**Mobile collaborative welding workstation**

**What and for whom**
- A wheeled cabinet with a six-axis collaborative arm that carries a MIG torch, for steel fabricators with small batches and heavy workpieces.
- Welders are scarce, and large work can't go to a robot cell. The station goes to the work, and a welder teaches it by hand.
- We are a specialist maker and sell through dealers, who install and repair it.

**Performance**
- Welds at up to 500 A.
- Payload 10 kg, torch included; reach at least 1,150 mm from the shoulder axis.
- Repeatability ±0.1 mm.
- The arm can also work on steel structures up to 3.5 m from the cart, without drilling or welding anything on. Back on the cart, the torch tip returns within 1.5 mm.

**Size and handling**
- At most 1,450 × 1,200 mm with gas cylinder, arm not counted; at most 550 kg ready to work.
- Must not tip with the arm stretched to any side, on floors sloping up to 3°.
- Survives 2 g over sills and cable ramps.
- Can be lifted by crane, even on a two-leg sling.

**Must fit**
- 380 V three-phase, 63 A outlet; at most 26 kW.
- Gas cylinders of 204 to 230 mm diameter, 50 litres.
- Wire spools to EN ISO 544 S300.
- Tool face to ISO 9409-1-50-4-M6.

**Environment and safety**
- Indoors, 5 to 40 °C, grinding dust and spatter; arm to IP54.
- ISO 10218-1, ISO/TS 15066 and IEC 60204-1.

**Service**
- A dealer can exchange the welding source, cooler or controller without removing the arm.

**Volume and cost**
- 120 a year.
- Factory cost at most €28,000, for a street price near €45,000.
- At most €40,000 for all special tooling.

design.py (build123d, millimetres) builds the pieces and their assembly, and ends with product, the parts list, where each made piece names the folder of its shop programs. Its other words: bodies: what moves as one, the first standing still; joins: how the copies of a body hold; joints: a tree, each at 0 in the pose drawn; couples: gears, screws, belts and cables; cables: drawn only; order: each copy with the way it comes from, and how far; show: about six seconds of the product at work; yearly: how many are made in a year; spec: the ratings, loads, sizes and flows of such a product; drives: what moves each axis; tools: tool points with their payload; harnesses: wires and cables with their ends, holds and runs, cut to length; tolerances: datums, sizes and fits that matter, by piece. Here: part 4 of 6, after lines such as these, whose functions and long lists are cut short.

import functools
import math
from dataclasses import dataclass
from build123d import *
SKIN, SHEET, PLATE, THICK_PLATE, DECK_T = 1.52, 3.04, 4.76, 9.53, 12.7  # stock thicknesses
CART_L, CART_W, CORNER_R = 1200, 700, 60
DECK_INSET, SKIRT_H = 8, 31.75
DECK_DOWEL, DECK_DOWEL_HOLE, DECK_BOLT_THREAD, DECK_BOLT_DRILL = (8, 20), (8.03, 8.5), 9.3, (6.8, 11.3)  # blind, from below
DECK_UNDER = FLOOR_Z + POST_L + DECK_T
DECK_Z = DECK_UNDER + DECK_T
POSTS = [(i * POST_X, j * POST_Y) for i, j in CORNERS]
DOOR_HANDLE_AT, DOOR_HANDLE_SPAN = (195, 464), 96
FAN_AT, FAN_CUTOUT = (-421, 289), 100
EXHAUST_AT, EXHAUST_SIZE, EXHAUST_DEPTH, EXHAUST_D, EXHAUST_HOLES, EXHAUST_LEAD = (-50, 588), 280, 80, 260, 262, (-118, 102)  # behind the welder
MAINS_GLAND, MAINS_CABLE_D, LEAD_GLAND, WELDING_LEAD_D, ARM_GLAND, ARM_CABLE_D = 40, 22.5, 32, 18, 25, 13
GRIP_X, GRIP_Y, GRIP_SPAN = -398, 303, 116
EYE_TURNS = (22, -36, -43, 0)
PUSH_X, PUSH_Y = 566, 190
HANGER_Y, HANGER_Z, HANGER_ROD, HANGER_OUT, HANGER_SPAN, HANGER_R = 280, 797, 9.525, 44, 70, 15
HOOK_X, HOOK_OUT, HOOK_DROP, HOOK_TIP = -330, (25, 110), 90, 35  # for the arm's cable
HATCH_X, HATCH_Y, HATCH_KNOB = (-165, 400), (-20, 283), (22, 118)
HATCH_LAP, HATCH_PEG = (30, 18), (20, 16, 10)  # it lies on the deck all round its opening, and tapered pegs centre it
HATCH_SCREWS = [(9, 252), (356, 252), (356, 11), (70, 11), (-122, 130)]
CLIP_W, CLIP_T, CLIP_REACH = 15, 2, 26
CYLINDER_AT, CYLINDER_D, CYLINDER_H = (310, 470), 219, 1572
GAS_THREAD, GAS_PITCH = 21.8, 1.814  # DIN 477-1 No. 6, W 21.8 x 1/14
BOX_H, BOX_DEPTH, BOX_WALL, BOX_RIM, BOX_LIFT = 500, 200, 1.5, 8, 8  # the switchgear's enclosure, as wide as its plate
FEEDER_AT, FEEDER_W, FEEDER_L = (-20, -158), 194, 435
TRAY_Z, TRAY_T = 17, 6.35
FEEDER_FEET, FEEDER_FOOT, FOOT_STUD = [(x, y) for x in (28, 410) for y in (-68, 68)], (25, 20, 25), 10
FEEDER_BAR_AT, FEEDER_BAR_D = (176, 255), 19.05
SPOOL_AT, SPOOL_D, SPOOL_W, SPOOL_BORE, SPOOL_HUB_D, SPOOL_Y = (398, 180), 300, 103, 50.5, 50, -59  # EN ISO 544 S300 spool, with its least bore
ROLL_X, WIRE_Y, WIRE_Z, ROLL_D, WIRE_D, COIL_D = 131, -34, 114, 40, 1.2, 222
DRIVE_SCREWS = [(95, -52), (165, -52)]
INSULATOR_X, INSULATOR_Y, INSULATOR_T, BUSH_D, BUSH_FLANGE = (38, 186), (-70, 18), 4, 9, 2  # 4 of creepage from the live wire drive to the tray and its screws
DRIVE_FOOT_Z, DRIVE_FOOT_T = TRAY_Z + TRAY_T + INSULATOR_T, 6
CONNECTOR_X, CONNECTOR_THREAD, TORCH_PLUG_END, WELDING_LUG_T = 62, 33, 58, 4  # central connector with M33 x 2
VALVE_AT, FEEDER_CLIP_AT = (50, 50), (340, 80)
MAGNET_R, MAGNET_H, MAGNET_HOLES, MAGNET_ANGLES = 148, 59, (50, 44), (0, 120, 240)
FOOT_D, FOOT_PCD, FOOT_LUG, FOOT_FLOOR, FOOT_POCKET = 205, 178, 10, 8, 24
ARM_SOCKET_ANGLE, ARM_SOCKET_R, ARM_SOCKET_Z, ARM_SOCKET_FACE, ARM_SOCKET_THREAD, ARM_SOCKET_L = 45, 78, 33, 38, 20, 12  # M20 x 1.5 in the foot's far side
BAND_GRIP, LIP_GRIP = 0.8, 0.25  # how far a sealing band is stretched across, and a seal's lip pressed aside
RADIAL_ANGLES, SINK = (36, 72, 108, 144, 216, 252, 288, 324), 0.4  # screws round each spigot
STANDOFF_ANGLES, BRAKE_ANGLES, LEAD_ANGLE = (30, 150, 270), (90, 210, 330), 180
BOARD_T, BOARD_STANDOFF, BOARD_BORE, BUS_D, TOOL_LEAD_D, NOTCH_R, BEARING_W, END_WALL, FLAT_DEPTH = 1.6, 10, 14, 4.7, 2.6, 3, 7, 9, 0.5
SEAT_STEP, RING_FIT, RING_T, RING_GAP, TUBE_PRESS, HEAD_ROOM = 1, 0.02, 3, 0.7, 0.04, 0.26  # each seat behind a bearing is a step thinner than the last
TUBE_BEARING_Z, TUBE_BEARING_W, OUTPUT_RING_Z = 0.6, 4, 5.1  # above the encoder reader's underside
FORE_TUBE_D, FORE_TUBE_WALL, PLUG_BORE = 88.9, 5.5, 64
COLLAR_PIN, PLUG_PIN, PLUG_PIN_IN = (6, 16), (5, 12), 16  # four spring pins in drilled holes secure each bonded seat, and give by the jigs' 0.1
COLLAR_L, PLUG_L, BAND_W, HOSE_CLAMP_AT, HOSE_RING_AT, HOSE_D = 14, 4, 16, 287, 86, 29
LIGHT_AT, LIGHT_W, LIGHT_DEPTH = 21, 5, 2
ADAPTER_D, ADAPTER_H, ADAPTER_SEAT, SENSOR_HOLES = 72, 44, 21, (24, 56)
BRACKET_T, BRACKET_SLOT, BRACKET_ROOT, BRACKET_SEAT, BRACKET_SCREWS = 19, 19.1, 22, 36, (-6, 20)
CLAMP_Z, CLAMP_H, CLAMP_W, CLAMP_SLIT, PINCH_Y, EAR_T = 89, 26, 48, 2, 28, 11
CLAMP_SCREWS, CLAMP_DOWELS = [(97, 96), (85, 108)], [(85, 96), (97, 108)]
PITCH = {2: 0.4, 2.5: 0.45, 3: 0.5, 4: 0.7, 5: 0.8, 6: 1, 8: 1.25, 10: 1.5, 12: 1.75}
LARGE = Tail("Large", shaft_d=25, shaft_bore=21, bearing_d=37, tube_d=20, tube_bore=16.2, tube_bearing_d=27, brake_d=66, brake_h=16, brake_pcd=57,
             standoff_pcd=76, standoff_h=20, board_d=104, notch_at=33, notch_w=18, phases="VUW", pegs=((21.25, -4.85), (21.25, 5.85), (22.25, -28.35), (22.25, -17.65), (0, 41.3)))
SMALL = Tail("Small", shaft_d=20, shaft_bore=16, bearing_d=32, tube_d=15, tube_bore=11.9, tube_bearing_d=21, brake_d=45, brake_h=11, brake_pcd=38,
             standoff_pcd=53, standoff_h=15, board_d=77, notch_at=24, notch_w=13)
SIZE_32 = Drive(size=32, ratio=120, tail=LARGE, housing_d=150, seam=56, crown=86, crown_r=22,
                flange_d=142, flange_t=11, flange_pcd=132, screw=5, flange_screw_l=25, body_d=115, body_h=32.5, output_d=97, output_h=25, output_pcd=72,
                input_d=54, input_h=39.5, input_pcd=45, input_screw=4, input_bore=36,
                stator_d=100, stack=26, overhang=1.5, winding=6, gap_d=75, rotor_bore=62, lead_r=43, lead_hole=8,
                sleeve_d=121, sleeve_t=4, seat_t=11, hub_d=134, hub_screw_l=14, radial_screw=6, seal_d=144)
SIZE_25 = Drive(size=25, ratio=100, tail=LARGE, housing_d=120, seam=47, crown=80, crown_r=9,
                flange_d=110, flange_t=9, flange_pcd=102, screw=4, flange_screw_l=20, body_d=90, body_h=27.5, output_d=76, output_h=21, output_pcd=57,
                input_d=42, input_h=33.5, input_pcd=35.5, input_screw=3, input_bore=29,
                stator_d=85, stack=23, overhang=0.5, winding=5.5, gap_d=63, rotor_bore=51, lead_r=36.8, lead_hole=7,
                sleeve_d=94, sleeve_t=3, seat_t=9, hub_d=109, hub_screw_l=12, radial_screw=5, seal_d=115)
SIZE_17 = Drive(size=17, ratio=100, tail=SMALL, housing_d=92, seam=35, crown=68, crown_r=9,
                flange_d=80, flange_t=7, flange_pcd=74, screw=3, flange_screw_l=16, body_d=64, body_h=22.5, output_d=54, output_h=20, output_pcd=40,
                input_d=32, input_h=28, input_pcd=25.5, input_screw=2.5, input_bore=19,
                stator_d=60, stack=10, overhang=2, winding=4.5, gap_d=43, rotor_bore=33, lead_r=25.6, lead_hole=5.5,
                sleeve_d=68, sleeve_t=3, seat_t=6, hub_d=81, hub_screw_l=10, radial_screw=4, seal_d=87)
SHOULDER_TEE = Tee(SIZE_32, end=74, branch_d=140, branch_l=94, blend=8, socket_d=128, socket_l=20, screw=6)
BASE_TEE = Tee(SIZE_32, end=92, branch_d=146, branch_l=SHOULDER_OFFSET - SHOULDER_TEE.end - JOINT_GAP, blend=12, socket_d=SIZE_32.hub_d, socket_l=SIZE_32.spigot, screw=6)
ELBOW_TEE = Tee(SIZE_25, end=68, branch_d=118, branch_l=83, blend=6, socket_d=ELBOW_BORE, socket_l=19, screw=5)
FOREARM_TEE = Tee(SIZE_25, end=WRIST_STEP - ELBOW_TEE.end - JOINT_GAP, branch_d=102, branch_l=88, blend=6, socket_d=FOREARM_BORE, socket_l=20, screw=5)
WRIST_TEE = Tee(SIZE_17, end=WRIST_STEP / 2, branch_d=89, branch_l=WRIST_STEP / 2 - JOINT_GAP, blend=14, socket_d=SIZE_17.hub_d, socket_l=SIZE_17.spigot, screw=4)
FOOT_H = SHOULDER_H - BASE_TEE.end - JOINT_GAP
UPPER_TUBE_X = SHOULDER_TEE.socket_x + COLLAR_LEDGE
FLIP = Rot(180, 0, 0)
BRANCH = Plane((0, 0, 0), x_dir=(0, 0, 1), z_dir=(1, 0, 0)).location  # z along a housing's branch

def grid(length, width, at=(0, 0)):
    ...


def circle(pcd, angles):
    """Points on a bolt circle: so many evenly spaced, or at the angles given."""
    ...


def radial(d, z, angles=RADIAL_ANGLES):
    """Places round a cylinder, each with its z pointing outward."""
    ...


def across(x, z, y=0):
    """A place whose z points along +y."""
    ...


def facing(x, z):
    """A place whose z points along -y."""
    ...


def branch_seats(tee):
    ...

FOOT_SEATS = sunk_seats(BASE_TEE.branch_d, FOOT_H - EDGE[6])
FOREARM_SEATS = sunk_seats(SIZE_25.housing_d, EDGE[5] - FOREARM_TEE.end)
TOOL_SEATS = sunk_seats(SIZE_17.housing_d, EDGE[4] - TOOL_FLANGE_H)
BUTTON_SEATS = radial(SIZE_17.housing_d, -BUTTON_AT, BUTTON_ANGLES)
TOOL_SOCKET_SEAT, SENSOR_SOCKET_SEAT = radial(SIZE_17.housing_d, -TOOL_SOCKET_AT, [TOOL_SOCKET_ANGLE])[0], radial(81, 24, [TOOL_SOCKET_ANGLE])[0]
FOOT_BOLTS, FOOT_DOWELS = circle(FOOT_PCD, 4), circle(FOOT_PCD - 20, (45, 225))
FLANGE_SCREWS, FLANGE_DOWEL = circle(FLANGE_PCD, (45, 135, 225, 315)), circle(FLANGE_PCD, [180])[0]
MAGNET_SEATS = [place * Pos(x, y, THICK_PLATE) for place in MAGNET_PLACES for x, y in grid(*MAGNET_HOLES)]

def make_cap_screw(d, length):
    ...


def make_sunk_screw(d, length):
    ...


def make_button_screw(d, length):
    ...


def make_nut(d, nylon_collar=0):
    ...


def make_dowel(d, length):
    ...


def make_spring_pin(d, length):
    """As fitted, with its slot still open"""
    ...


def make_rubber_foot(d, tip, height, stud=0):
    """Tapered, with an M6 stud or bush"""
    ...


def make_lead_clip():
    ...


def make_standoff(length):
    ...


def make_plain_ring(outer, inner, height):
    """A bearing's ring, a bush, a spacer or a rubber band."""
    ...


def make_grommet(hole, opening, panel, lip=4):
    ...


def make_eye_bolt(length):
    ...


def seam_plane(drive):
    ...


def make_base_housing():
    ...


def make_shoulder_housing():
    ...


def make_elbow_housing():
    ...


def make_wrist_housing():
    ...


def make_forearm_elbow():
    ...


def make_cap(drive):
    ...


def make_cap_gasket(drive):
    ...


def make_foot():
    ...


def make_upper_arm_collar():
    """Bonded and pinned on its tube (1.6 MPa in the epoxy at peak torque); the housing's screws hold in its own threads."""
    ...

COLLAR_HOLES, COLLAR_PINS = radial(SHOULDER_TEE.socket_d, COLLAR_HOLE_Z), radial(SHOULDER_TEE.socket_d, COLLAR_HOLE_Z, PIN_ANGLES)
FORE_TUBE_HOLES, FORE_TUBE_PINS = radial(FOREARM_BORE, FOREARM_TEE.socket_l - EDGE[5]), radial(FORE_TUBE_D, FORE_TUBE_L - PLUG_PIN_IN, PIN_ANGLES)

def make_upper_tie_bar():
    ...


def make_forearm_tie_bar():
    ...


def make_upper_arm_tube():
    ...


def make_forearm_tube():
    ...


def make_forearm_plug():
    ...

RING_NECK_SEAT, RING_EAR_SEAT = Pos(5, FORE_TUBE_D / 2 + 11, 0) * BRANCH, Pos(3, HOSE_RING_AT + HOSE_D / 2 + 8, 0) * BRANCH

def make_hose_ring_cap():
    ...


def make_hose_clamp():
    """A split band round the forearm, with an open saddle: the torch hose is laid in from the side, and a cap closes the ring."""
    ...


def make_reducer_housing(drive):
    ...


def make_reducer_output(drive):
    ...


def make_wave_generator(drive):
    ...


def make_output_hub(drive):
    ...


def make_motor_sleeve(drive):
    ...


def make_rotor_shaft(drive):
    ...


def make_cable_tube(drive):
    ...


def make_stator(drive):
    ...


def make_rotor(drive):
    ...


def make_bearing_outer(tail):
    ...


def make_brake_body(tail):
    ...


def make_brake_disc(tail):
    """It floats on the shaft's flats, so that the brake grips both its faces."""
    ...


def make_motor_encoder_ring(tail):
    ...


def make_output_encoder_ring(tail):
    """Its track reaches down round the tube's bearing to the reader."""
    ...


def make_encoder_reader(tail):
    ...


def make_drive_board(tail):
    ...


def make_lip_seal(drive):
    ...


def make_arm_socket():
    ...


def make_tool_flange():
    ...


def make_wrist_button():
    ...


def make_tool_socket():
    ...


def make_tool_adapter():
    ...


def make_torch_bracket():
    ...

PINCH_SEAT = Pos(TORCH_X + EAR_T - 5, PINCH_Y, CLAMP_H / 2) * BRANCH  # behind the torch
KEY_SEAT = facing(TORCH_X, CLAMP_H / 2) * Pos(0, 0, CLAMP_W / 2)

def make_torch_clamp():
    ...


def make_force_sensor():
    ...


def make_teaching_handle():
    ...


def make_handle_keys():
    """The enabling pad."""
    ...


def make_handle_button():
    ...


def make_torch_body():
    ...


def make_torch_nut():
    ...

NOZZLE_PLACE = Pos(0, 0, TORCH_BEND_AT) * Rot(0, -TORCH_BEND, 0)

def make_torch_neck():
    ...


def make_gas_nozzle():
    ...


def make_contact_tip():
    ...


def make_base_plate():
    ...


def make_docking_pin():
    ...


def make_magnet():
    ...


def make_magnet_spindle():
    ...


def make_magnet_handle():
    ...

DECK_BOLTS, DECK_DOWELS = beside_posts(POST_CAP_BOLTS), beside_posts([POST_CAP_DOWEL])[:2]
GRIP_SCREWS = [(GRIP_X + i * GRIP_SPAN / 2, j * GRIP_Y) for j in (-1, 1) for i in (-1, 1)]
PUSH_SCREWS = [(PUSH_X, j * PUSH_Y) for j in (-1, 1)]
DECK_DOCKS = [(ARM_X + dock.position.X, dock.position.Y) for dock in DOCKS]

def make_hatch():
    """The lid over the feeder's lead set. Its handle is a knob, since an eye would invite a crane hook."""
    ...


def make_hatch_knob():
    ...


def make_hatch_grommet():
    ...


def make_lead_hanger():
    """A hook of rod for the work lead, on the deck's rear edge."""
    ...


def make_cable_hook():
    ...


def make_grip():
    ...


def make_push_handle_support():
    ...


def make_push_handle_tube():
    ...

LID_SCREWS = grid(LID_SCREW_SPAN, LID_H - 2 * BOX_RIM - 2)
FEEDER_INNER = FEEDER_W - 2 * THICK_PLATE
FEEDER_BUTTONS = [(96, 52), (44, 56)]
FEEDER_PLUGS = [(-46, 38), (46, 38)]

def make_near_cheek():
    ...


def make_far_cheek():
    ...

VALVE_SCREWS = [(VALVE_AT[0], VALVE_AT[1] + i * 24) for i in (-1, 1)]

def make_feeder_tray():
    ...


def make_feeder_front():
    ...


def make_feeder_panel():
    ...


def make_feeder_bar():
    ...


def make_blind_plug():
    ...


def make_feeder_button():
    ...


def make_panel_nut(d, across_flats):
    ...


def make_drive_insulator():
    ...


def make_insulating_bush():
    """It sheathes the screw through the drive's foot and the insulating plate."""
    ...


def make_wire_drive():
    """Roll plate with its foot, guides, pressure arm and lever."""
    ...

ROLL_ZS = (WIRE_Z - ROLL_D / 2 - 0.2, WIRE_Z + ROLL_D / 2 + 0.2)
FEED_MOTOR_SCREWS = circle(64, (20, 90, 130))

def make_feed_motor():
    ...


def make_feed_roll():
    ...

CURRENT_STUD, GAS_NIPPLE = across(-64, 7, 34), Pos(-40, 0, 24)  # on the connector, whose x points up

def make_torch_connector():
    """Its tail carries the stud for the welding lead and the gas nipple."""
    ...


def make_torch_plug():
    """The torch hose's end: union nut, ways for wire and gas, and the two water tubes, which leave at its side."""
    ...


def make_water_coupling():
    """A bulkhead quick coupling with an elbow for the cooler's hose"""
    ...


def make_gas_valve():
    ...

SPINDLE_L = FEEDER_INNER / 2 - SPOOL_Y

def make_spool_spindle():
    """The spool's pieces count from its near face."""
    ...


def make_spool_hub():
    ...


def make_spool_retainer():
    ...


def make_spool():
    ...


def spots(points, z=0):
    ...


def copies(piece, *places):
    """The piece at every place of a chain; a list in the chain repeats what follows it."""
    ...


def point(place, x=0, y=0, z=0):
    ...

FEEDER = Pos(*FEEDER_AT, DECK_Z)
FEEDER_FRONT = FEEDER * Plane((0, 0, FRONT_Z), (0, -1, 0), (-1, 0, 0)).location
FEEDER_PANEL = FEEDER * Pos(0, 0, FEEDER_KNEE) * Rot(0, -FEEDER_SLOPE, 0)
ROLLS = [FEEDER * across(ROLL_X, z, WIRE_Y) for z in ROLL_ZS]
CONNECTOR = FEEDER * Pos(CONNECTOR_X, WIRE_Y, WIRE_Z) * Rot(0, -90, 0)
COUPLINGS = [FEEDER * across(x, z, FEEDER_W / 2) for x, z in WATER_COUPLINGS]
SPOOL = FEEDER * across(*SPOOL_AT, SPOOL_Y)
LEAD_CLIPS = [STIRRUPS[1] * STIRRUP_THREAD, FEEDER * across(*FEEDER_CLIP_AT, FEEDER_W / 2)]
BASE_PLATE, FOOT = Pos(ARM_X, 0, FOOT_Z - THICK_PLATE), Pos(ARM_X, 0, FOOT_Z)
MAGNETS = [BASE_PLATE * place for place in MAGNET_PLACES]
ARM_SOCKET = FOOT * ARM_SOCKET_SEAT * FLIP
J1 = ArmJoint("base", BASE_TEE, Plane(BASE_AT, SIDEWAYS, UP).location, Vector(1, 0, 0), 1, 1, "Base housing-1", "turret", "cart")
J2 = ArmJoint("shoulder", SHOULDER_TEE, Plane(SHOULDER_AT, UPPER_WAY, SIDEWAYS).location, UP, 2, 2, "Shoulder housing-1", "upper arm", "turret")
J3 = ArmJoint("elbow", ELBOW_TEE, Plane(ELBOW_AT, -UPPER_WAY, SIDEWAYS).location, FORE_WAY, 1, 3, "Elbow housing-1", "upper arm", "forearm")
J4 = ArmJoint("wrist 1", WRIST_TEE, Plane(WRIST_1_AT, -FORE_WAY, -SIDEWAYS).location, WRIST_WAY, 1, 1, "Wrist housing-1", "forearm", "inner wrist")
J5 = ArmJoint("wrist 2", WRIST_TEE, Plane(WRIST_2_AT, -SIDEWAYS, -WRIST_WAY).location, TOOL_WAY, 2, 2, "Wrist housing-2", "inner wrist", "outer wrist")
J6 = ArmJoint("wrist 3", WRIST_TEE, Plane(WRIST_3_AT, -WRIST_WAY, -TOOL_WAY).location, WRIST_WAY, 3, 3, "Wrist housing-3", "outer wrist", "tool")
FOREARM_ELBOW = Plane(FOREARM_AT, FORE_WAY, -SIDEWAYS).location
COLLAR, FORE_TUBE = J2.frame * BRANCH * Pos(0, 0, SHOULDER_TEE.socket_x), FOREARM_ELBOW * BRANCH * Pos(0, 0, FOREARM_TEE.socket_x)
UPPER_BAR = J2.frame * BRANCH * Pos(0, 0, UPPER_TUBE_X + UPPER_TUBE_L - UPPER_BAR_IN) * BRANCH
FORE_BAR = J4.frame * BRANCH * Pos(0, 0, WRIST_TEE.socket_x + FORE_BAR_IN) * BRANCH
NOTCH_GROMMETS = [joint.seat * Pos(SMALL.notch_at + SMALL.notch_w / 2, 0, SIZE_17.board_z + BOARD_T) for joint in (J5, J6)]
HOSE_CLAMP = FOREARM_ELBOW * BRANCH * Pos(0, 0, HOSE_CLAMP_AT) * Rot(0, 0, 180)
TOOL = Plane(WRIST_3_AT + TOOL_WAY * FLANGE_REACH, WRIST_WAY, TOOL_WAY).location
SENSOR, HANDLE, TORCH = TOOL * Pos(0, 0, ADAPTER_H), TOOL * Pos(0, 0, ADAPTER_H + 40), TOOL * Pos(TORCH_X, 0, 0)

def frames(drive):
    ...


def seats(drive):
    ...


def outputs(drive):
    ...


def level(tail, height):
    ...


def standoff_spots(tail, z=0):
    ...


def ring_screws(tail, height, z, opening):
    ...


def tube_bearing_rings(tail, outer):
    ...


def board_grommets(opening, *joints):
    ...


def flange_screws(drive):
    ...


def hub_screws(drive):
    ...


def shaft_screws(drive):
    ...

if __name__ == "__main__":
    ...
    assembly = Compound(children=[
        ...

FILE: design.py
        *copies(make_dowel(*DECK_DOWEL), spots(DECK_DOWELS, DECK_UNDER - DECK_T)),  # Deck dowel
        *copies(make_cap_screw(8, 20), spots(DECK_BOLTS, DECK_UNDER - DECK_T), FLIP),  # Deck bolt
        *copies(make_docking_pin(), spots(DECK_DOCKS, DECK_Z)),  # Docking pin
        *copies(make_cap_screw(10, 25), spots(DECK_DOCKS, DECK_UNDER), FLIP),  # Docking pin screw
        *copies(make_lead_hanger(), [Pos(CART_L / 2 - DECK_INSET, side * HANGER_Y, HANGER_Z) for side in (-1, 1)]),  # Lead hanger
        Pos(HOOK_X, CART_W / 2 - DECK_INSET, HANGER_Z) * Rot(0, 0, 90) * make_cable_hook(),  # Cable hook-1
        *copies(make_eye_bolt(25), [place * Rot(0, 0, a) for place, a in zip(spots(POSTS, DECK_Z), EYE_TURNS)]),  # Lifting eye
        *copies(make_grip(), [Pos(GRIP_X, side * GRIP_Y, DECK_Z) for side in (-1, 1)]),  # Grip
        *copies(make_push_handle_support(), spots(PUSH_SCREWS, DECK_Z)),  # Push handle support
        across(PUSH_X + 22, DECK_Z + 58, 13 - PUSH_Y) * make_push_handle_tube(),  # Push handle tube-1
        *copies(make_cap_screw(8, 25), spots(GRIP_SCREWS + PUSH_SCREWS, DECK_UNDER), FLIP),  # Grip screw
        Pos(0, 0, DECK_Z) * make_hatch(),  # Hatch-1
        *copies(make_button_screw(6, 8), spots(HATCH_SCREWS, DECK_Z + SHEET)),  # Hatch screw
        *copies(make_rubber_foot(*HATCH_PEG), spots(HATCH_SCREWS, DECK_Z)),  # Hatch peg
        Pos(*HATCH_KNOB, DECK_Z + SHEET) * make_hatch_knob(),  # Hatch knob-1
        Pos(*HATCH_KNOB, DECK_Z) * FLIP * make_nut(10, 3),  # Hatch nut-1
        Pos(0, 0, DECK_Z) * make_hatch_grommet(),  # Hatch grommet-1
        *copies(make_lead_clip(), LEAD_CLIPS),  # Lead clip
        *copies(make_button_screw(6, 10), LEAD_CLIPS, Pos(0, 0, CLIP_T)),  # Lead clip screw
        FEEDER * Pos(0, -FEEDER_INNER / 2, 0) * facing(0, 0) * make_near_cheek(),  # Near cheek-1
        FEEDER * Pos(0, FEEDER_W / 2, 0) * facing(0, 0) * make_far_cheek(),  # Far cheek-1
        FEEDER * Pos(0, 0, TRAY_Z) * make_feeder_tray(),  # Feeder tray-1
        FEEDER_FRONT * make_feeder_front(),  # Feeder front-1
        FEEDER_PANEL * make_feeder_panel(),  # Feeder panel-1
        FEEDER * across(*FEEDER_BAR_AT) * make_feeder_bar(),  # Feeder bar-1
        *copies(make_rubber_foot(*FEEDER_FOOT, FOOT_STUD), FEEDER, spots(FEEDER_FEET, TRAY_Z)),  # Feeder foot
        *copies(make_blind_plug(), FEEDER_FRONT, spots(FEEDER_PLUGS)),  # Blind plug
        FEEDER_PANEL * Pos(FEEDER_BUTTONS[0]) * make_feeder_button(),  # Inch button-1
        FEEDER_PANEL * Pos(FEEDER_BUTTONS[1]) * make_feeder_button(),  # Gas button-1
        *copies(make_panel_nut(16, 19), FEEDER_PANEL, spots(FEEDER_BUTTONS, -SHEET)),  # Button nut
        FEEDER * Pos(0, 0, TRAY_Z + TRAY_T) * make_drive_insulator(),  # Drive insulator-1
        *copies(make_insulating_bush(), FEEDER, spots(DRIVE_SCREWS, DRIVE_FOOT_Z + DRIVE_FOOT_T)),  # Insulating bush
        FEEDER * make_wire_drive(),  # Wire drive-1
        FEEDER * across(ROLL_X, ROLL_ZS[0], WIRE_Y + 20) * make_feed_motor(),  # Feed motor-1
        *copies(make_button_screw(5, 20), ROLLS[0], spots(FEED_MOTOR_SCREWS, 8), FLIP),  # Feed motor screw
        *copies(make_feed_roll(), ROLLS),  # Feed roll
        CONNECTOR * make_torch_connector(),  # Torch connector-1
        CONNECTOR * CURRENT_STUD * Pos(0, 0, WELDING_LUG_T) * make_nut(10),  # Current nut-1
        CONNECTOR * make_torch_plug(),  # Torch plug-1
        *copies(make_water_coupling(), COUPLINGS),  # Water coupling
        *copies(make_panel_nut(16, 19), COUPLINGS, Pos(0, 0, -THICK_PLATE)),  # Coupling nut
        *copies(make_cap_screw(6, 20), FEEDER, spots(DRIVE_SCREWS, DRIVE_FOOT_Z + DRIVE_FOOT_T + BUSH_FLANGE)),  # Wire drive screw
        FEEDER * Pos(*VALVE_AT, TRAY_Z + TRAY_T) * make_gas_valve(),  # Gas valve-1
        *copies(make_cap_screw(4, 8), FEEDER, spots(VALVE_SCREWS, TRAY_Z + TRAY_T + 3)),  # Valve screw
        SPOOL * make_spool_spindle(),  # Spool spindle-1
        SPOOL * make_spool_hub(),  # Spool hub-1
        SPOOL * make_spool_retainer(),  # Spool retainer-1
        SPOOL * Pos(0, 0, SPINDLE_L + THICK_PLATE) * make_cap_screw(10, 25),  # Spindle screw-1
        SPOOL * make_spool(),  # Spool-1
        SPOOL * Pos(0, 0, 5) * make_plain_ring(COIL_D, 180, SPOOL_W - 10),  # Wire coil-1
        BASE_PLATE * make_base_plate(),  # Base plate-1
        *copies(make_magnet(), MAGNETS),  # Magnet
        *copies(make_magnet_spindle(), MAGNETS),  # Magnet spindle
        *copies(make_magnet_handle(), MAGNETS),  # Magnet handle
        *copies(make_sunk_screw(6, 20), BASE_PLATE, MAGNET_SEATS),  # Magnet screw
        FOOT * make_foot(),  # Foot-1
        ARM_SOCKET * make_arm_socket(),  # Arm socket-1
        *copies(make_cap_screw(10, 20), FOOT, spots(FOOT_BOLTS, FOOT_LUG)),  # Foot bolt
        *copies(make_dowel(6, 16), FOOT, spots(FOOT_DOWELS, -8)),  # Foot dowel
        *copies(make_sunk_screw(6, 16), FOOT, FOOT_SEATS),  # Foot screw
        FOOT * Pos(0, 0, FOOT_H - BAND_W) * make_plain_ring(SIZE_32.housing_d, BASE_TEE.branch_d - BAND_GRIP, BAND_W),  # Foot band-1
        J1.frame * make_base_housing(),  # Base housing-1
        J2.frame * make_shoulder_housing(),  # Shoulder housing-1
        J3.frame * make_elbow_housing(),  # Elbow housing-1
        FOREARM_ELBOW * make_forearm_elbow(),  # Forearm elbow-1
        *copies(make_wrist_housing(), [J4.frame, J5.frame, J6.frame]),  # Wrist housing
        *copies(make_sunk_screw(6, 16), J1.frame, branch_seats(BASE_TEE)),  # Shoulder screw
        COLLAR * make_upper_arm_collar(),  # Upper arm collar-1
        J2.frame * BRANCH * Pos(0, 0, UPPER_TUBE_X) * make_upper_arm_tube(),  # Upper arm tube-1
        *copies(make_spring_pin(*COLLAR_PIN), COLLAR, COLLAR_PINS, Pos(0, 0, -SINK), FLIP),  # Collar pin
        *copies(make_sunk_screw(6, 16), J2.frame, branch_seats(SHOULDER_TEE)),  # Collar screw
        *copies(make_sunk_screw(5, 12), J3.frame, branch_seats(ELBOW_TEE)),  # Upper tube screw
        J3.frame * BRANCH * Pos(0, 0, ELBOW_TEE.branch_l - BAND_W) * make_plain_ring(ELBOW_TEE.branch_d + 2, ELBOW_TEE.branch_d - BAND_GRIP, BAND_W),  # Elbow band-1
        *copies(make_sunk_screw(5, 16), FOREARM_ELBOW, FOREARM_SEATS),  # Elbow screw
        FORE_TUBE * make_forearm_tube(),  # Forearm tube-1
        *copies(make_sunk_screw(5, 12), FOREARM_ELBOW, branch_seats(FOREARM_TEE)),  # Forearm tube screw
        FOREARM_ELBOW * BRANCH * Pos(0, 0, FOREARM_TEE.branch_l - BAND_W) * make_plain_ring(FOREARM_TEE.branch_d + 2, FOREARM_TEE.branch_d - BAND_GRIP, BAND_W),  # Forearm band-1
        J4.frame * BRANCH * Pos(0, 0, WRIST_TEE.socket_x) * make_forearm_plug(),  # Forearm plug-1
        *copies(make_spring_pin(*PLUG_PIN), FORE_TUBE, FORE_TUBE_PINS, Pos(0, 0, -0.1), FLIP),  # Plug pin
        UPPER_BAR * make_upper_tie_bar(),  # Upper tie bar-1
        FORE_BAR * make_forearm_tie_bar(),  # Forearm tie bar-1
        HOSE_CLAMP * make_hose_clamp(),  # Hose clamp-1
        HOSE_CLAMP * Pos(7, -FORE_TUBE_D / 2 - 9, 0) * BRANCH * make_cap_screw(5, 14),  # Hose clamp screw-1
        HOSE_CLAMP * make_hose_ring_cap(),  # Hose ring cap-1
        HOSE_CLAMP * RING_NECK_SEAT * make_cap_screw(5, 12),  # Ring neck screw-1
        HOSE_CLAMP * RING_EAR_SEAT * make_cap_screw(3, 8),  # Ring ear screw-1
        *copies(make_sunk_screw(4, 12), [J4.frame, J5.frame, J6.frame], branch_seats(WRIST_TEE)),  # Wrist screw
        *copies(make_reducer_housing(SIZE_32), seats(SIZE_32)),  # Reducer housing 32
        *copies(make_wave_generator(SIZE_32), seats(SIZE_32)),  # Wave generator 32
        *copies(make_motor_sleeve(SIZE_32), seats(SIZE_32)),  # Motor sleeve 32
        *copies(make_rotor_shaft(SIZE_32), seats(SIZE_32)),  # Rotor shaft 32
        *copies(make_stator(SIZE_32), seats(SIZE_32)),  # Stator 32
        *copies(make_rotor(SIZE_32), seats(SIZE_32)),  # Rotor 32
        *copies(make_reducer_output(SIZE_32), outputs(SIZE_32)),  # Reducer output 32
        *copies(make_output_hub(SIZE_32), outputs(SIZE_32)),  # Output hub 32
        *copies(make_cable_tube(SIZE_32), outputs(SIZE_32), Pos(0, 0, SIZE_32.tube_z)),  # Cable tube 32
        *copies(make_lip_seal(SIZE_32), seats(SIZE_32), Pos(0, 0, 0.5 - SIZE_32.lip)),  # Lip seal 32
        *flange_screws(SIZE_32),  # Flange screw 32
        *hub_screws(SIZE_32),  # Hub screw 32
        *shaft_screws(SIZE_32),  # Shaft screw 32
        *copies(make_cap_gasket(SIZE_32), frames(SIZE_32), seam_plane(SIZE_32).location),  # Cap gasket 32
        *copies(make_cap(SIZE_32), frames(SIZE_32)),  # Cap 32
        *copies(make_reducer_housing(SIZE_25), seats(SIZE_25)),  # Reducer housing 25
        *copies(make_wave_generator(SIZE_25), seats(SIZE_25)),  # Wave generator 25
        *copies(make_motor_sleeve(SIZE_25), seats(SIZE_25)),  # Motor sleeve 25
        *copies(make_rotor_shaft(SIZE_25), seats(SIZE_25)),  # Rotor shaft 25
        *copies(make_stator(SIZE_25), seats(SIZE_25)),  # Stator 25
        *copies(make_rotor(SIZE_25), seats(SIZE_25)),  # Rotor 25
        *copies(make_reducer_output(SIZE_25), outputs(SIZE_25)),  # Reducer output 25
        *copies(make_output_hub(SIZE_25), outputs(SIZE_25)),  # Output hub 25
        *copies(make_cable_tube(SIZE_25), outputs(SIZE_25), Pos(0, 0, SIZE_25.tube_z)),  # Cable tube 25
        *copies(make_lip_seal(SIZE_25), seats(SIZE_25), Pos(0, 0, 0.5 - SIZE_25.lip)),  # Lip seal 25
        *flange_screws(SIZE_25),  # Flange screw 25
        *hub_screws(SIZE_25),  # Hub screw 25
        *shaft_screws(SIZE_25),  # Shaft screw 25
        *copies(make_cap_gasket(SIZE_25), frames(SIZE_25), seam_plane(SIZE_25).location),  # Cap gasket 25
        *copies(make_cap(SIZE_25), frames(SIZE_25)),  # Cap 25
        *copies(make_reducer_housing(SIZE_17), seats(SIZE_17)),  # Reducer housing 17
        *copies(make_wave_generator(SIZE_17), seats(SIZE_17)),  # Wave generator 17
        *copies(make_motor_sleeve(SIZE_17), seats(SIZE_17)),  # Motor sleeve 17
        *copies(make_rotor_shaft(SIZE_17), seats(SIZE_17)),  # Rotor shaft 17
        *copies(make_stator(SIZE_17), seats(SIZE_17)),  # Stator 17
        *copies(make_rotor(SIZE_17), seats(SIZE_17)),  # Rotor 17
        *copies(make_reducer_output(SIZE_17), outputs(SIZE_17)),  # Reducer output 17
        *copies(make_output_hub(SIZE_17), outputs(SIZE_17)),  # Output hub 17
        *copies(make_cable_tube(SIZE_17), outputs(SIZE_17), Pos(0, 0, SIZE_17.tube_z)),  # Cable tube 17
        *copies(make_lip_seal(SIZE_17), seats(SIZE_17), Pos(0, 0, 0.5 - SIZE_17.lip)),  # Lip seal 17
        *flange_screws(SIZE_17),  # Flange screw 17
        *hub_screws(SIZE_17),  # Hub screw 17
        *shaft_screws(SIZE_17),  # Shaft screw 17
        *copies(make_cap_gasket(SIZE_17), frames(SIZE_17), seam_plane(SIZE_17).location),  # Cap gasket 17
        *copies(make_cap(SIZE_17), frames(SIZE_17)),  # Cap 17
        *copies(make_bearing_outer(LARGE), level(LARGE, "bearing_z")),  # Large bearing outer ring
        *copies(make_plain_ring(LARGE.shaft_d + 3.8, LARGE.shaft_d, BEARING_W), level(LARGE, "bearing_z")),  # Large bearing inner ring
        *copies(make_brake_body(LARGE), level(LARGE, "brake_z")[:2]),  # Large brake
        *copies(make_brake_disc(LARGE), level(LARGE, "brake_z")[:2]),  # Large brake disc
        level(LARGE, "brake_z")[2] * make_brake_body(LARGE),  # Elbow brake-1
        level(LARGE, "brake_z")[2] * make_brake_disc(LARGE),  # Elbow brake disc-1
        *copies(make_cap_screw(3, 12), level(LARGE, "brake_z"), spots(circle(LARGE.brake_pcd, BRAKE_ANGLES), 6)),  # Large brake screw
        *copies(make_motor_encoder_ring(LARGE), level(LARGE, "shaft_top"), Pos(0, 0, -RING_T)),  # Large motor encoder ring
        *ring_screws(LARGE, "shaft_top", -RING_T, LARGE.motor_ring_bore),  # Large motor ring screw
        *copies(make_standoff(LARGE.standoff_h), level(LARGE, "brake_z"), standoff_spots(LARGE)),  # Large reader standoff
        *copies(make_encoder_reader(LARGE), level(LARGE, "reader_z")),  # Large encoder reader
        *tube_bearing_rings(LARGE, outer=True),  # Large tube bearing outer ring
        *tube_bearing_rings(LARGE, outer=False),  # Large tube bearing inner ring
        *copies(make_output_encoder_ring(LARGE), level(LARGE, "reader_z"), Pos(0, 0, OUTPUT_RING_Z)),  # Large output encoder ring
        *ring_screws(LARGE, "reader_z", OUTPUT_RING_Z, LARGE.output_ring_bore),  # Large output ring screw
        *copies(make_standoff(BOARD_STANDOFF), level(LARGE, "reader_z"), standoff_spots(LARGE, BOARD_T)),  # Large board standoff
        *copies(make_drive_board(LARGE), level(LARGE, "board_z")),  # Large drive board
        *copies(make_button_screw(3, 6), level(LARGE, "board_z"), standoff_spots(LARGE, BOARD_T)),  # Large board screw
        *board_grommets(BUS_D, J1, J2, J3),  # Large bus grommet
        *copies(make_bearing_outer(SMALL), level(SMALL, "bearing_z")),  # Small bearing outer ring
        *copies(make_plain_ring(SMALL.shaft_d + 3.8, SMALL.shaft_d, BEARING_W), level(SMALL, "bearing_z")),  # Small bearing inner ring
        *copies(make_brake_body(SMALL), level(SMALL, "brake_z")),  # Small brake
        *copies(make_brake_disc(SMALL), level(SMALL, "brake_z")),  # Small brake disc
        *copies(make_cap_screw(3, 12), level(SMALL, "brake_z"), spots(circle(SMALL.brake_pcd, BRAKE_ANGLES), 6)),  # Small brake screw
        *copies(make_motor_encoder_ring(SMALL), level(SMALL, "shaft_top"), Pos(0, 0, -RING_T)),  # Small motor encoder ring
        *ring_screws(SMALL, "shaft_top", -RING_T, SMALL.motor_ring_bore),  # Small motor ring screw
        *copies(make_standoff(SMALL.standoff_h), level(SMALL, "brake_z"), standoff_spots(SMALL)),  # Small reader standoff
        *copies(make_encoder_reader(SMALL), level(SMALL, "reader_z")),  # Small encoder reader
        *tube_bearing_rings(SMALL, outer=True),  # Small tube bearing outer ring
        *tube_bearing_rings(SMALL, outer=False),  # Small tube bearing inner ring
        *copies(make_output_encoder_ring(SMALL), level(SMALL, "reader_z"), Pos(0, 0, OUTPUT_RING_Z)),  # Small output encoder ring
        *ring_screws(SMALL, "reader_z", OUTPUT_RING_Z, SMALL.output_ring_bore),  # Small output ring screw
        *copies(make_standoff(BOARD_STANDOFF), level(SMALL, "reader_z"), standoff_spots(SMALL, BOARD_T)),  # Small board standoff
        *copies(make_drive_board(SMALL), level(SMALL, "board_z")),  # Small drive board
        *copies(make_button_screw(3, 6), level(SMALL, "board_z"), standoff_spots(SMALL, BOARD_T)),  # Small board screw
        *board_grommets(BUS_D, J4, J5),  # Small bus grommet
        *board_grommets(TOOL_LEAD_D, J6),  # Tool lead grommet
        *copies(make_grommet(SMALL.notch_w, BUS_D, BOARD_T, 2), NOTCH_GROMMETS),  # Notch grommet
        TOOL * make_tool_flange(),  # Tool flange-1
        *copies(make_sunk_screw(4, 12), TOOL, TOOL_SEATS),  # Tool flange screw
        TOOL * Pos(0, 0, -LIGHT_AT - LIGHT_W) * make_plain_ring(SIZE_17.housing_d, SIZE_17.housing_d - 2 * LIGHT_DEPTH, LIGHT_W),  # Light ring-1
        *copies(make_wrist_button(), TOOL, BUTTON_SEATS),  # Wrist button
        TOOL * TOOL_SOCKET_SEAT * make_tool_socket(),  # Tool socket-1
        TOOL * make_tool_adapter(),  # Tool adapter-1
        TOOL * Pos(*FLANGE_DOWEL, -6) * make_dowel(6, 12),  # Flange dowel-1
        *copies(make_cap_screw(6, 30), TOOL, spots(FLANGE_SCREWS, ADAPTER_SEAT)),  # Adapter screw
        TOOL * make_torch_bracket(),  # Torch bracket-1
        *copies(make_cap_screw(6, 25), TOOL, spots([(x, 0) for x in BRACKET_SCREWS], BRACKET_SEAT)),  # Bracket screw
        TOOL * Pos(0, 0, CLAMP_Z) * make_torch_clamp(),  # Torch clamp-1
        *copies(make_cap_screw(5, 25), TOOL, [facing(x, z) for x, z in CLAMP_SCREWS], Pos(0, 0, 3.5)),  # Clamp screw
        *copies(make_dowel(4, 20), TOOL, [facing(x, z) for x, z in CLAMP_DOWELS], Pos(0, 0, -19)),  # Clamp dowel
        TOOL * Pos(0, 0, CLAMP_Z) * PINCH_SEAT * make_cap_screw(5, 16),  # Pinch screw-1
        TOOL * Pos(0, 0, CLAMP_Z) * KEY_SEAT * make_button_screw(5, 8),  # Key screw-1
        SENSOR * make_force_sensor(),  # Force sensor-1
        *copies(make_cap_screw(4, 16), SENSOR, spots(grid(*SENSOR_HOLES), 8)),  # Sensor screw
        HANDLE * make_teaching_handle(),  # Teaching handle-1
        HANDLE * make_handle_keys(),  # Enabling pad-1
        *copies(make_handle_button(), HANDLE, radial(46, 24, (0, 270))),  # Teaching button
        TORCH * make_torch_body(),  # Torch body-1
        TORCH * make_torch_nut(),  # Torch nut-1
        TORCH * make_torch_neck(),  # Torch neck-1
        TORCH * NOZZLE_PLACE * make_gas_nozzle(),  # Gas nozzle-1
        TORCH * NOZZLE_PLACE * make_contact_tip(),  # Contact tip-1
    ])


# ================================================================ The product
def named(name, last=1, first=1):
    return [f"{name}-{k}" for k in range(first, last + 1)]


def first(*names):
    return [f"{name}-1" for name in names]


def thread(d, place, z0, z1, male=False, pitch=None):
    return {"male": male, "d": d, "pitch": pitch or PITCH[d], "from": point(place, z=z0), "to": point(place, z=z1)}


def tapped(d, points, z0, z1):
    return [thread(d, place, z0, z1) for place in spots(points)]


def made(material, finish, *names):
    return {name: {"folder": name.lower().replace(" ", "_"), "material": material, "finish": finish} for name in names}


def bought(what, material, finish, grams, **more):
    return {"bought": what, "material": material, "finish": finish, "grams": grams, **more}


def standard(what, finish="zinc steel"):
    return {"bought": what, "finish": finish}


STEEL, SHEET_STEEL, ALUMINIUM, CAST_ALUMINIUM = "mild steel S235", "steel DC01", "aluminium 6061-T6", "aluminium A356"
BLACK, GREY, RED, WHITE = "#303032 paint", "#8f8f94 paint", "#b8434b paint", "#e4e3ea paint"
TUBE_GREY, CAP_GREY, PLASTIC = "#c6c9d3 paint", "#bdbcc3 paint", "#222223 plastic"
FIXED_CASTOR = "fixed castor, elastic rubber 125 x 42, plate 100 x 96, 250 kg"
SWIVEL_CASTOR = "swivel castor with brake, elastic rubber 125 x 42, plate 100 x 96, 250 kg"
STOP_BUTTON = "emergency stop button 22 mm, 32 mm head, twist release"
MAIN_SWITCH = "rotary isolator switch handle, 22 mm, red on yellow, 0-1 with detents"
TEACH_PENDANT = "teach pendant, 10 inch touch screen, key switch and emergency stop, 24 V 12 W"
PIVOT_HINGE = "weld-on concealed pivot hinge, pin 6"
WIRE_DRIVE = "two-roll wire drive with 24 V 80 W geared flat motor"
SPOOL_HUB = "spool hub with friction brake, for S300 spools"
WIRE_SPOOL = "S300 spool of 1.2 mm welding wire"
MAGNET = "switchable permanent magnet with detents, 4.5 kN"
HAND_GUIDE = "six-axis force sensor with teaching handle, CAN, 48 V 3 W"
SWITCH_BOX_LID = "insulating screw-on lid 300 x 440 with foamed seal and hinged, locking breaker window"
WELDING_TORCH = "water-cooled MIG robot torch 500 A, long 22 degree neck"
# Rated and peak torque at the joint, speed; the motor's torque, watts and amps; grams of reducer housing, output, wave generator, stator, rotor
# Rated torques count on 65% through the reducers. Stretched out with 10 kg, torch included, the shoulder bears 287 N m,
# the elbow 127 and the first wrist joint 24. Each board guards its motor by the phase currents' I2t and a thermistor.
# The controller holds the base axis to 200 N m, since on bare steel the magnets' friction stops only 300 N m.
RATINGS = {SIZE_32: (319, 433, 120, 4.1, 1030, 19, (3240, 900, 220, 740, 275)), SIZE_25: (156, 204, 180, 2.4, 750, 14, (1498, 420, 130, 480, 170)),
           SIZE_17: (31, 70, 225, 0.5, 200, 5, (600, 200, 100, 140, 54))}

# Laser-cut blanks over 300 long are brushed on both faces before bending, welding and coating, until every cut edge has R 0.3 to 0.5; drawn square
PIECES = {
    **made(STEEL, BLACK, "Floor", "Rim", "Bolster", "Castor pad", "Post", "Post cap", "Cable rail", "Deck", "Deck skirt", "Deck beam", "Coil stirrup", "Cylinder gate"),
    **made("steel C45", "blackened steel", "Docking pin"),
    **made(STEEL, GREY, "Shell ring", "Panel frame", "Cylinder cradle", "Cradle stay", "Lead hanger", "Cable hook"),
    **made("phenolic laminate", "#7a3a2a plastic", "Drive insulator"),
    **made(SHEET_STEEL, GREY, "End skin", "Near skin", "Far skin", "Side panel", "Door"),
    **made(SHEET_STEEL, BLACK, "Pendant holder", "Name plate"),
    **made("galvanised steel DX51D", "zinc steel", "Switch plate"),
    **made(STEEL, "#d6d6da paint", "Entry plate"),
    **made(STEEL, RED, "Hatch", "Near cheek", "Far cheek", "Feeder tray", "Feeder front", "Feeder panel", "Feeder bar"),
    **made("stainless steel 304", "stainless steel", "Base plate", "Upper tie bar", "Forearm tie bar"),
    **made(CAST_ALUMINIUM, WHITE, "Base housing", "Shoulder housing", "Elbow housing", "Forearm elbow", "Wrist housing"),
    **made(ALUMINIUM, WHITE, "Foot", "Upper arm collar"),
    **made(ALUMINIUM, TUBE_GREY, "Upper arm tube", "Forearm tube"),
    **made(ALUMINIUM, "aluminium", "Forearm plug", "Tool adapter", "Torch bracket", "Torch clamp"),
    **made(ALUMINIUM, "black anodised", "Tool flange"),
    "Fixed castor": bought(FIXED_CASTOR, "zinc steel", "zinc steel", 480),
    "Front tyre": bought(FIXED_CASTOR, "rubber", "black rubber", 380),
    "Front wheel hub": bought(FIXED_CASTOR, "zinc steel", "zinc steel", 260),
    "Swivel plate": bought(SWIVEL_CASTOR, "zinc steel", "zinc steel", 300),
    "Swivel fork": bought(SWIVEL_CASTOR, "zinc steel", "zinc steel", 660),
    "Rear tyre": bought(SWIVEL_CASTOR, "rubber", "black rubber", 380),
    "Rear wheel hub": bought(SWIVEL_CASTOR, "zinc steel", "zinc steel", 260),
    "Welder": bought("digital pulse MIG welding power source 500 A, 3 x 380 V 25 kVA", "steel", "#26282b paint", 55000),
    "Cooler": bought("torch water cooler with pump, tank and flow switch, 230 V 370 W, filled", "steel", "#26282b paint", 27000),
    "Controller": bought("robot controller, 100-240 V in, 48 V 20 A out (50 A for 3 s) with electronic fuse, braking resistor, two-channel safety input and pendant stop output, "
                         "battery-backed brake release, safety-rated axis and torque limits, service outlet with 30 mA trip", "steel", "#34363a paint", 15000),

    "Switch box": bought("steel terminal box 300 x 500 x 200, IP54", "steel", "light grey paint", 5600, threads=tapped(5, LID_SCREWS, BOX_DEPTH, BOX_DEPTH - 12)),
    "Switch box lid": bought(SWITCH_BOX_LID, "PC V0", "light grey plastic", 440),
    "Breaker flap": bought(SWITCH_BOX_LID, "PC V0", "clear", 50),
    "Near cable entry": bought("membrane cable entry plate 60 x 140, IP54", "rubber EPDM", "black rubber", 60),
    "Far cable entry": bought("membrane cable entry plate 60 x 50, IP54", "rubber EPDM", "black rubber", 24),
    "Exhaust fan": bought("axial fan 280 x 280 x 80 with two finger guards, 230 V 120 W, 1800 m3/h free, 1000 m3/h at 80 Pa", "aluminium", "black paint", 3500,
                          threads=tapped(5, grid(EXHAUST_HOLES, EXHAUST_HOLES), 0, 12)),
    "Earth stud": bought("weld stud M6 x 10, ISO 13918 PT", "steel", "copper", 2.4, threads=[thread(6, Pos(), 10, 0.8, True)]),
    "Rail": bought("DIN rail 35 x 7.5 x 280", "zinc steel", "zinc steel", 100),
    "Welder breaker": bought("circuit breaker 3-pole C50, 400 V, rail clip", "PA6 V0", "light grey plastic", 360),
    "Cooler breaker": bought("circuit breaker 2-pole C6, 230 V, rail clip", "PA6 V0", "light grey plastic", 230),
    "Controller breaker": bought("circuit breaker 2-pole C10, 230 V, rail clip", "PA6 V0", "light grey plastic", 230),
    "Contactor": bought("contactor 3-pole 65 A with mirror contact, coil 24 V 5 W, rail clip", "PA6 V0", "dark grey plastic", 850),
    "Mains terminals": bought("distribution terminal block 5-pole 63 A, earthed rail clip", "PA6 V0", "grey plastic", 320),
    "Power supply": bought("power supply 230 V to 24 V 60 W, fused, rail clip", "PC V0", "blue plastic", 330),
    "Safety relay": bought("two-channel safety relay with monitored reset, 24 V 2 W, rail clip", "PA6 V0", "yellow plastic", 190),
    "Lead grommet": bought("rubber grommet 26 x 19", "rubber EPDM", "white rubber", 4),
    "Entry grommet": bought("rubber cable grip grommet 16 x 9", "rubber EPDM", "black rubber", 2),
    "Hatch grommet": bought("self-adhesive grommet strip for 3 mm sheet, 260 long", "rubber EPDM", "black rubber", 8),
    "Hatch peg": bought("tapered rubber buffer 20 x 10 with M6 steel bush", "rubber NBR", "black rubber", 7, threads=[thread(6, Pos(), 0, 3 - HATCH_PEG[2])]),
    "Lead clip": bought("rubber-lined steel pipe clip for 29 mm, band 15 wide, M6", "zinc steel", "zinc steel", 22),
    "Mains gland": bought("cable gland M40", "PA6", "black plastic", 55, threads=[thread(MAINS_GLAND, Pos(), -12, 0, True, 1.5)]),
    "Gland nut": bought("gland lock nut M40", "PA6", "black plastic", 7, threads=[thread(MAINS_GLAND, Pos(), 0, -4, False, 1.5)]),
    "Lead gland": bought("cable gland M32", "PA6", "black plastic", 30, threads=[thread(LEAD_GLAND, Pos(), -12, 0, True, 1.5)]),
    "Lead gland nut": bought("gland lock nut M32", "PA6", "black plastic", 5, threads=[thread(LEAD_GLAND, Pos(), 0, -4, False, 1.5)]),
    "Arm gland": bought("cable gland M25", "PA6", "black plastic", 18, threads=[thread(ARM_GLAND, Pos(), -12, 0, True, 1.5)]),
    "Arm gland nut": bought("gland lock nut M25", "PA6", "black plastic", 3, threads=[thread(ARM_GLAND, Pos(), 0, -4, False, 1.5)]),
    "Tie mount": bought("self-adhesive cable tie mount 19 x 19", "ABS", "black plastic", 1),
    "Pivot pin": bought(PIVOT_HINGE, STEEL, GREY, 50),
    "Pivot lug": bought(PIVOT_HINGE, STEEL, GREY, 30),
    "Door catch": bought("self-adhesive magnetic door catch, 4 kg", "ABS", "black plastic", 35),
    "Door handle": bought("bow handle 10 x 96", "stainless steel", "stainless steel", 80, threads=tapped(4, circle(DOOR_HANDLE_SPAN, (90, 270)), 0, 9)),
    "Stop collar": bought(STOP_BUTTON, "PA6", "#d9a928 plastic", 22, threads=[thread(22, Pos(), -13, 0, True, 1.5)]),
    "Stop head": bought(STOP_BUTTON, "PA6", "#c0282e plastic", 12),
    "Stop contacts": bought("contact block 2 NC with fixing nut, 22 mm", "PA6", "grey plastic", 32, threads=[thread(22, Pos(), 0, -13, False, 1.5)]),
    "Isolator plate": bought(MAIN_SWITCH, "PA6", "#d4b414 plastic", 50, threads=[thread(22, Pos(), -13, 0, True, 1.5)]),
    "Isolator knob": bought(MAIN_SWITCH, "PA6", "#c0282e plastic", 30),
    "Isolator contacts": bought("enclosed load break switch 4-pole 63 A 400 V, IP54, with earth terminal and fixing nut, 22 mm", "PA6 V0", "grey plastic", 520,
                                threads=[thread(22, Pos(), 0, -13, False, 1.5)]),
    "Service socket": bought("five-hole panel mains outlet with shutters and cord, 250 V 10 A", "PC V0", "#d9d9dd plastic", 45),
    "Filter fan": bought("louvred filter fan 122 x 122, 24 V 4 W, 60 m3/h", "ABS", "#d6d6da plastic", 240, threads=tapped(3, grid(FAN_CUTOUT + 11, FAN_CUTOUT - 20), 0, 7.2)),
    "Pendant": bought(TEACH_PENDANT, "PC-ABS", PLASTIC, 1250),
    "Pendant screen": bought(TEACH_PENDANT, "PC", "#39393b plastic", 150),
    "Pendant stop": bought(TEACH_PENDANT, "PA6", "#d8444c plastic", 15),
    "Pendant button": bought(TEACH_PENDANT, "stainless steel", "stainless steel", 2),
    "Pendant key": bought(TEACH_PENDANT, "PA6", "black plastic", 4),
    "Gas cylinder": bought("shielding gas cylinder 219 mm, 50 litres, full, with valve", "steel", "#98989b paint", 72000,
                           threads=[thread(GAS_THREAD, radial(54, CYLINDER_H - 22, [0])[0], 16, 2, True, GAS_PITCH)]),
    "Gas regulator": bought("preset gas regulator, 15 to 20 litres a minute", "brass", "brass", 450, threads=[thread(GAS_THREAD, Pos(), 0, 12, False, GAS_PITCH)]),
    # Two eyes alone, with legs at 45 degrees, bear 340 kg each of the station's 480. The ring swivels on its tight screw, drawn as one
    "Lifting eye": bought("swivel eye bolt M10 x 25, grade 8, 400 kg in any direction", "alloy steel", "zinc steel", 98, threads=[thread(10, Pos(), -25, 0, True)]),
    "Hatch knob": bought("mushroom knob 40 with steel stud M10 x 20", "PA6-GF30", "black plastic", 45, threads=[thread(10, Pos(), -20, 0, True)]),
    "Grip": bought("bridge handle 116 with M8 bushes", "PA6-GF30", "black plastic", 85, threads=tapped(8, circle(GRIP_SPAN, 2), 0, 15)),
    "Push handle support": bought("angled tubular handle 22 x 380", "aluminium", "black paint", 140, threads=tapped(8, [(0, 0)], 0, 15)),
    "Push handle tube": bought("angled tubular handle 22 x 380", "stainless steel", "stainless steel", 270),
    "Feeder foot": bought("tapered rubber foot 25 x 25 with steel stud M6 x 10, 25 kg", "rubber NBR", "black rubber", 19, threads=[thread(6, Pos(), FOOT_STUD, 0, True)]),
    "Blind plug": bought("rubber blind plug 22", "rubber EPDM", "#b8434b rubber", 4),
    "Inch button": bought("push button 16 mm, green, 24 V", "PA6", "#2f9a58 plastic", 14, threads=[thread(16, Pos(), -22, 0, True, 1)]),
    "Gas button": bought("push button 16 mm, metal, 24 V", "stainless steel", "chrome", 24, threads=[thread(16, Pos(), -22, 0, True, 1)]),
    "Reset button": bought("push button 16 mm, blue, 24 V", "PA6", "blue plastic", 14, threads=[thread(16, Pos(), -22, 0, True, 1)]),
    **{name: bought("panel nut M16 x 1", "brass", "nickel", 4, threads=[thread(16, Pos(), 0, -4, False, 1)]) for name in ("Button nut", "Reset nut", "Coupling nut")},
    "Water coupling": bought("bulkhead water quick coupling DN5, M16 x 1, with hose elbow", "brass", "nickel", 65, threads=[thread(16, Pos(), -16, 0, True, 1)]),
    "Insulating bush": bought("insulating shoulder bush for M6, 8.8 x 9.8", "PPS-GF40", "black plastic", 1),
    "Wire drive": bought(WIRE_DRIVE, "aluminium", "aluminium", 950, threads=[thread(16, Pos(0, WIRE_Y, WIRE_Z) * BRANCH, CONNECTOR_X, 78, False, 1.5)]),
    "Feed motor": bought(WIRE_DRIVE, "steel", "black paint", 2100, threads=tapped(5, FEED_MOTOR_SCREWS, 0, 10)),
    "Feed roll": bought(WIRE_DRIVE, "steel", "bright steel", 150),
    "Torch connector": bought("central torch connector 500 A with M10 current stud and gas nipple, M16 x 1.5", "brass", "brass", 480,
                              threads=[thread(16, Pos(), -14, 0, True, 1.5), thread(CONNECTOR_THREAD, Pos(), 28, 14, True, 2), thread(10, CURRENT_STUD, 17, 0, True)]),
    "Torch plug": bought("central plug of a water-cooled 500 A torch hose, with two water tails", "brass", PLASTIC, 190, threads=[thread(CONNECTOR_THREAD, Pos(), 16, 28, False, 2)]),
    "Gas valve": bought("gas solenoid valve 2/2, 24 V 5 W", "brass", "brass", 160),
    "Spool spindle": bought(SPOOL_HUB, "aluminium", "black paint", 380, threads=[thread(10, Pos(), SPINDLE_L, SPINDLE_L - 20)]),
    "Spool hub": bought(SPOOL_HUB, "PA6", PLASTIC, 260, threads=[thread(16, Pos(), 0.5, 18, False, 2)]),
    "Spool retainer": bought("spool retainer M16", "PA6", PLASTIC, 25, threads=[thread(16, Pos(), 14, 0, True, 2)]),
    "Spool": bought(WIRE_SPOOL, "PS", "#2e2e2f plastic", 750),
    "Wire coil": bought(WIRE_SPOOL, "steel", "copper", 8200),
    "Magnet": bought(MAGNET, "steel", "nickel", 1850, threads=tapped(6, grid(*MAGNET_HOLES), 0, -13)),
    "Magnet spindle": bought(MAGNET, "steel", "nickel", 190),
    "Magnet handle": bought("T-handle 82 with 7 mm square socket", "aluminium", "aluminium", 45),
    "Arm socket": bought("M23 panel socket with leads, M20 thread, 28 A", "brass", "nickel", 60, threads=[thread(ARM_SOCKET_THREAD, Pos(), ARM_SOCKET_L, 0, True, 1.5)]),
    "Tool socket": bought("screened M8 panel socket, 4 pins, solder cups and shell tag", "brass", "nickel", 6, threads=[thread(8, Pos(), -8, 0, True, 1)]),
    "Tool lead grommet": bought(f"split cable grip grommet {BOARD_BORE} x {TOOL_LEAD_D}", "silicone", "black rubber", 1.5),
    "Notch grommet": bought(f"split cable grip grommet {SMALL.notch_w} x {BUS_D}", "silicone", "black rubber", 1.4),
    "Foot band": bought("flat sealing band 143 x 16", "rubber NBR", "#a9a8ae rubber", 18),
    "Elbow band": bought("flat sealing band 116 x 16", "rubber NBR", "#b4b3b9 rubber", 7),
    "Forearm band": bought("flat sealing band 100 x 16", "rubber NBR", "#c4c3c9 rubber", 6),
    "Hose clamp": bought("arm band clamp with open hose saddle", "aluminium", "aluminium", 62,
                         threads=[thread(5, Pos(0, -FORE_TUBE_D / 2 - 9, 0) * BRANCH, -1, -7), thread(5, RING_NECK_SEAT, -5, -13), thread(3, RING_EAR_SEAT, -3, -8)]),
    "Hose ring cap": bought("cap for a 31 mm hose saddle", "aluminium", "aluminium", 12),
    "Light ring": bought("silicone LED light ring 92, 12 V 1 W", "silicone", "#2cc7c4 rubber", 4),
    "Wrist button": bought("miniature sealed push button, 6 mm shank, solder tags", "stainless steel", "stainless steel", 3),
    "Force sensor": bought(HAND_GUIDE, "aluminium", "aluminium", 480),
    "Teaching handle": bought(HAND_GUIDE, "aluminium", "black anodised", 320),
    "Enabling pad": bought(HAND_GUIDE, "ABS", "#b9b8bd plastic", 4),
    "Teaching button": bought(HAND_GUIDE, "stainless steel", "stainless steel", 2),
    "Torch body": bought("water-cooled MIG robot torch body 500 A", "PA6-GF30", "#2c2c2d plastic", 620, threads=[thread(34, Pos(), 140, 122, True, 1.5)]),
    "Torch nut": bought(WELDING_TORCH, "PA6-GF30", "#2c2c2d plastic", 70, threads=[thread(34, Pos(), 122, 146, False, 1.5)]),
    "Torch neck": bought(WELDING_TORCH, "stainless steel", "stainless steel", 640),
    "Gas nozzle": bought(WELDING_TORCH, "copper", "grey steel", 130),
    "Contact tip": bought(WELDING_TORCH, "copper", "copper", 45),
    # Screws in the arm, the tool, the magnetic base, the deck and the castors go in with medium threadlocker, which also seals their holes
    **{name: standard("ISO4762 " + size) for name, size in {
        "Castor screw": "M8x12", "Unit screw": "M6x10", "Switch plate screw": "M6x10", "Earth screw": "M6x8", "Shell screw": "M5x12", "Gate screw": "M8x20", "Grip screw": "M8x25",
        "Deck bolt": "M8x20", "Docking pin screw": "M10x25", "Ring ear screw": "M3x8",
        "Wire drive screw": "M6x20", "Valve screw": "M4x8", "Spindle screw": "M10x25", "Foot bolt": "M10x20", "Hose clamp screw": "M5x14",
        "Adapter screw": "M6x30", "Bracket screw": "M6x25", "Pinch screw": "M5x16", "Sensor screw": "M4x16", "Lid screw": "M5x12"}.items()},
    **{name: standard("ISO7380 " + size) for name, size in {
        "Rail screw": "M5x12", "Panel screw": "M4x6", "Door handle screw": "M4x8", "Service screw": "M3x8", "Fan screw": "M3x8", "Entry screw": "M3x5",
        "Holder screw": "M4x8", "Hatch screw": "M6x8", "Lead clip screw": "M6x10", "Key screw": "M5x8", "Feed motor screw": "M5x20", "Exhaust screw": "M5x12"}.items()},
    **{name: standard("ISO10642 " + size) for name, size in {
        "Magnet screw": "M6x20", "Foot screw": "M6x16", "Upper tube screw": "M5x12", "Forearm tube screw": "M5x12"}.items()},
    **{name: standard("ISO10642 " + size, WHITE) for name, size in {"Shoulder screw": "M6x16", "Collar screw": "M6x16", "Elbow screw": "M5x16", "Wrist screw": "M4x12"}.items()},
    "Tool flange screw": standard("ISO10642 M4x12", "blackened steel"),
    "Clamp screw": standard("ISO4762 M5x25", "blackened steel"), "Ring neck screw": standard("ISO4762 M5x12", "blackened steel"),
    "Service nut": standard("ISO4032 M3"), "Rail nut": standard("ISO4032 M5"), "Gate nut": standard("ISO7040 M8"), "Current nut": standard("ISO4032 M10"),
    "Earth nut": standard("ISO4032 M6"), "Hatch nut": standard("ISO7040 M10"),
    # The spring pins are driven while a fixture clamps the link end to end, and are then filled with the joint's epoxy
    "Collar pin": bought("slotted spring pin ISO 13337 6 x 16, light duty, 18 kN", "spring steel", "steel", 1.4),
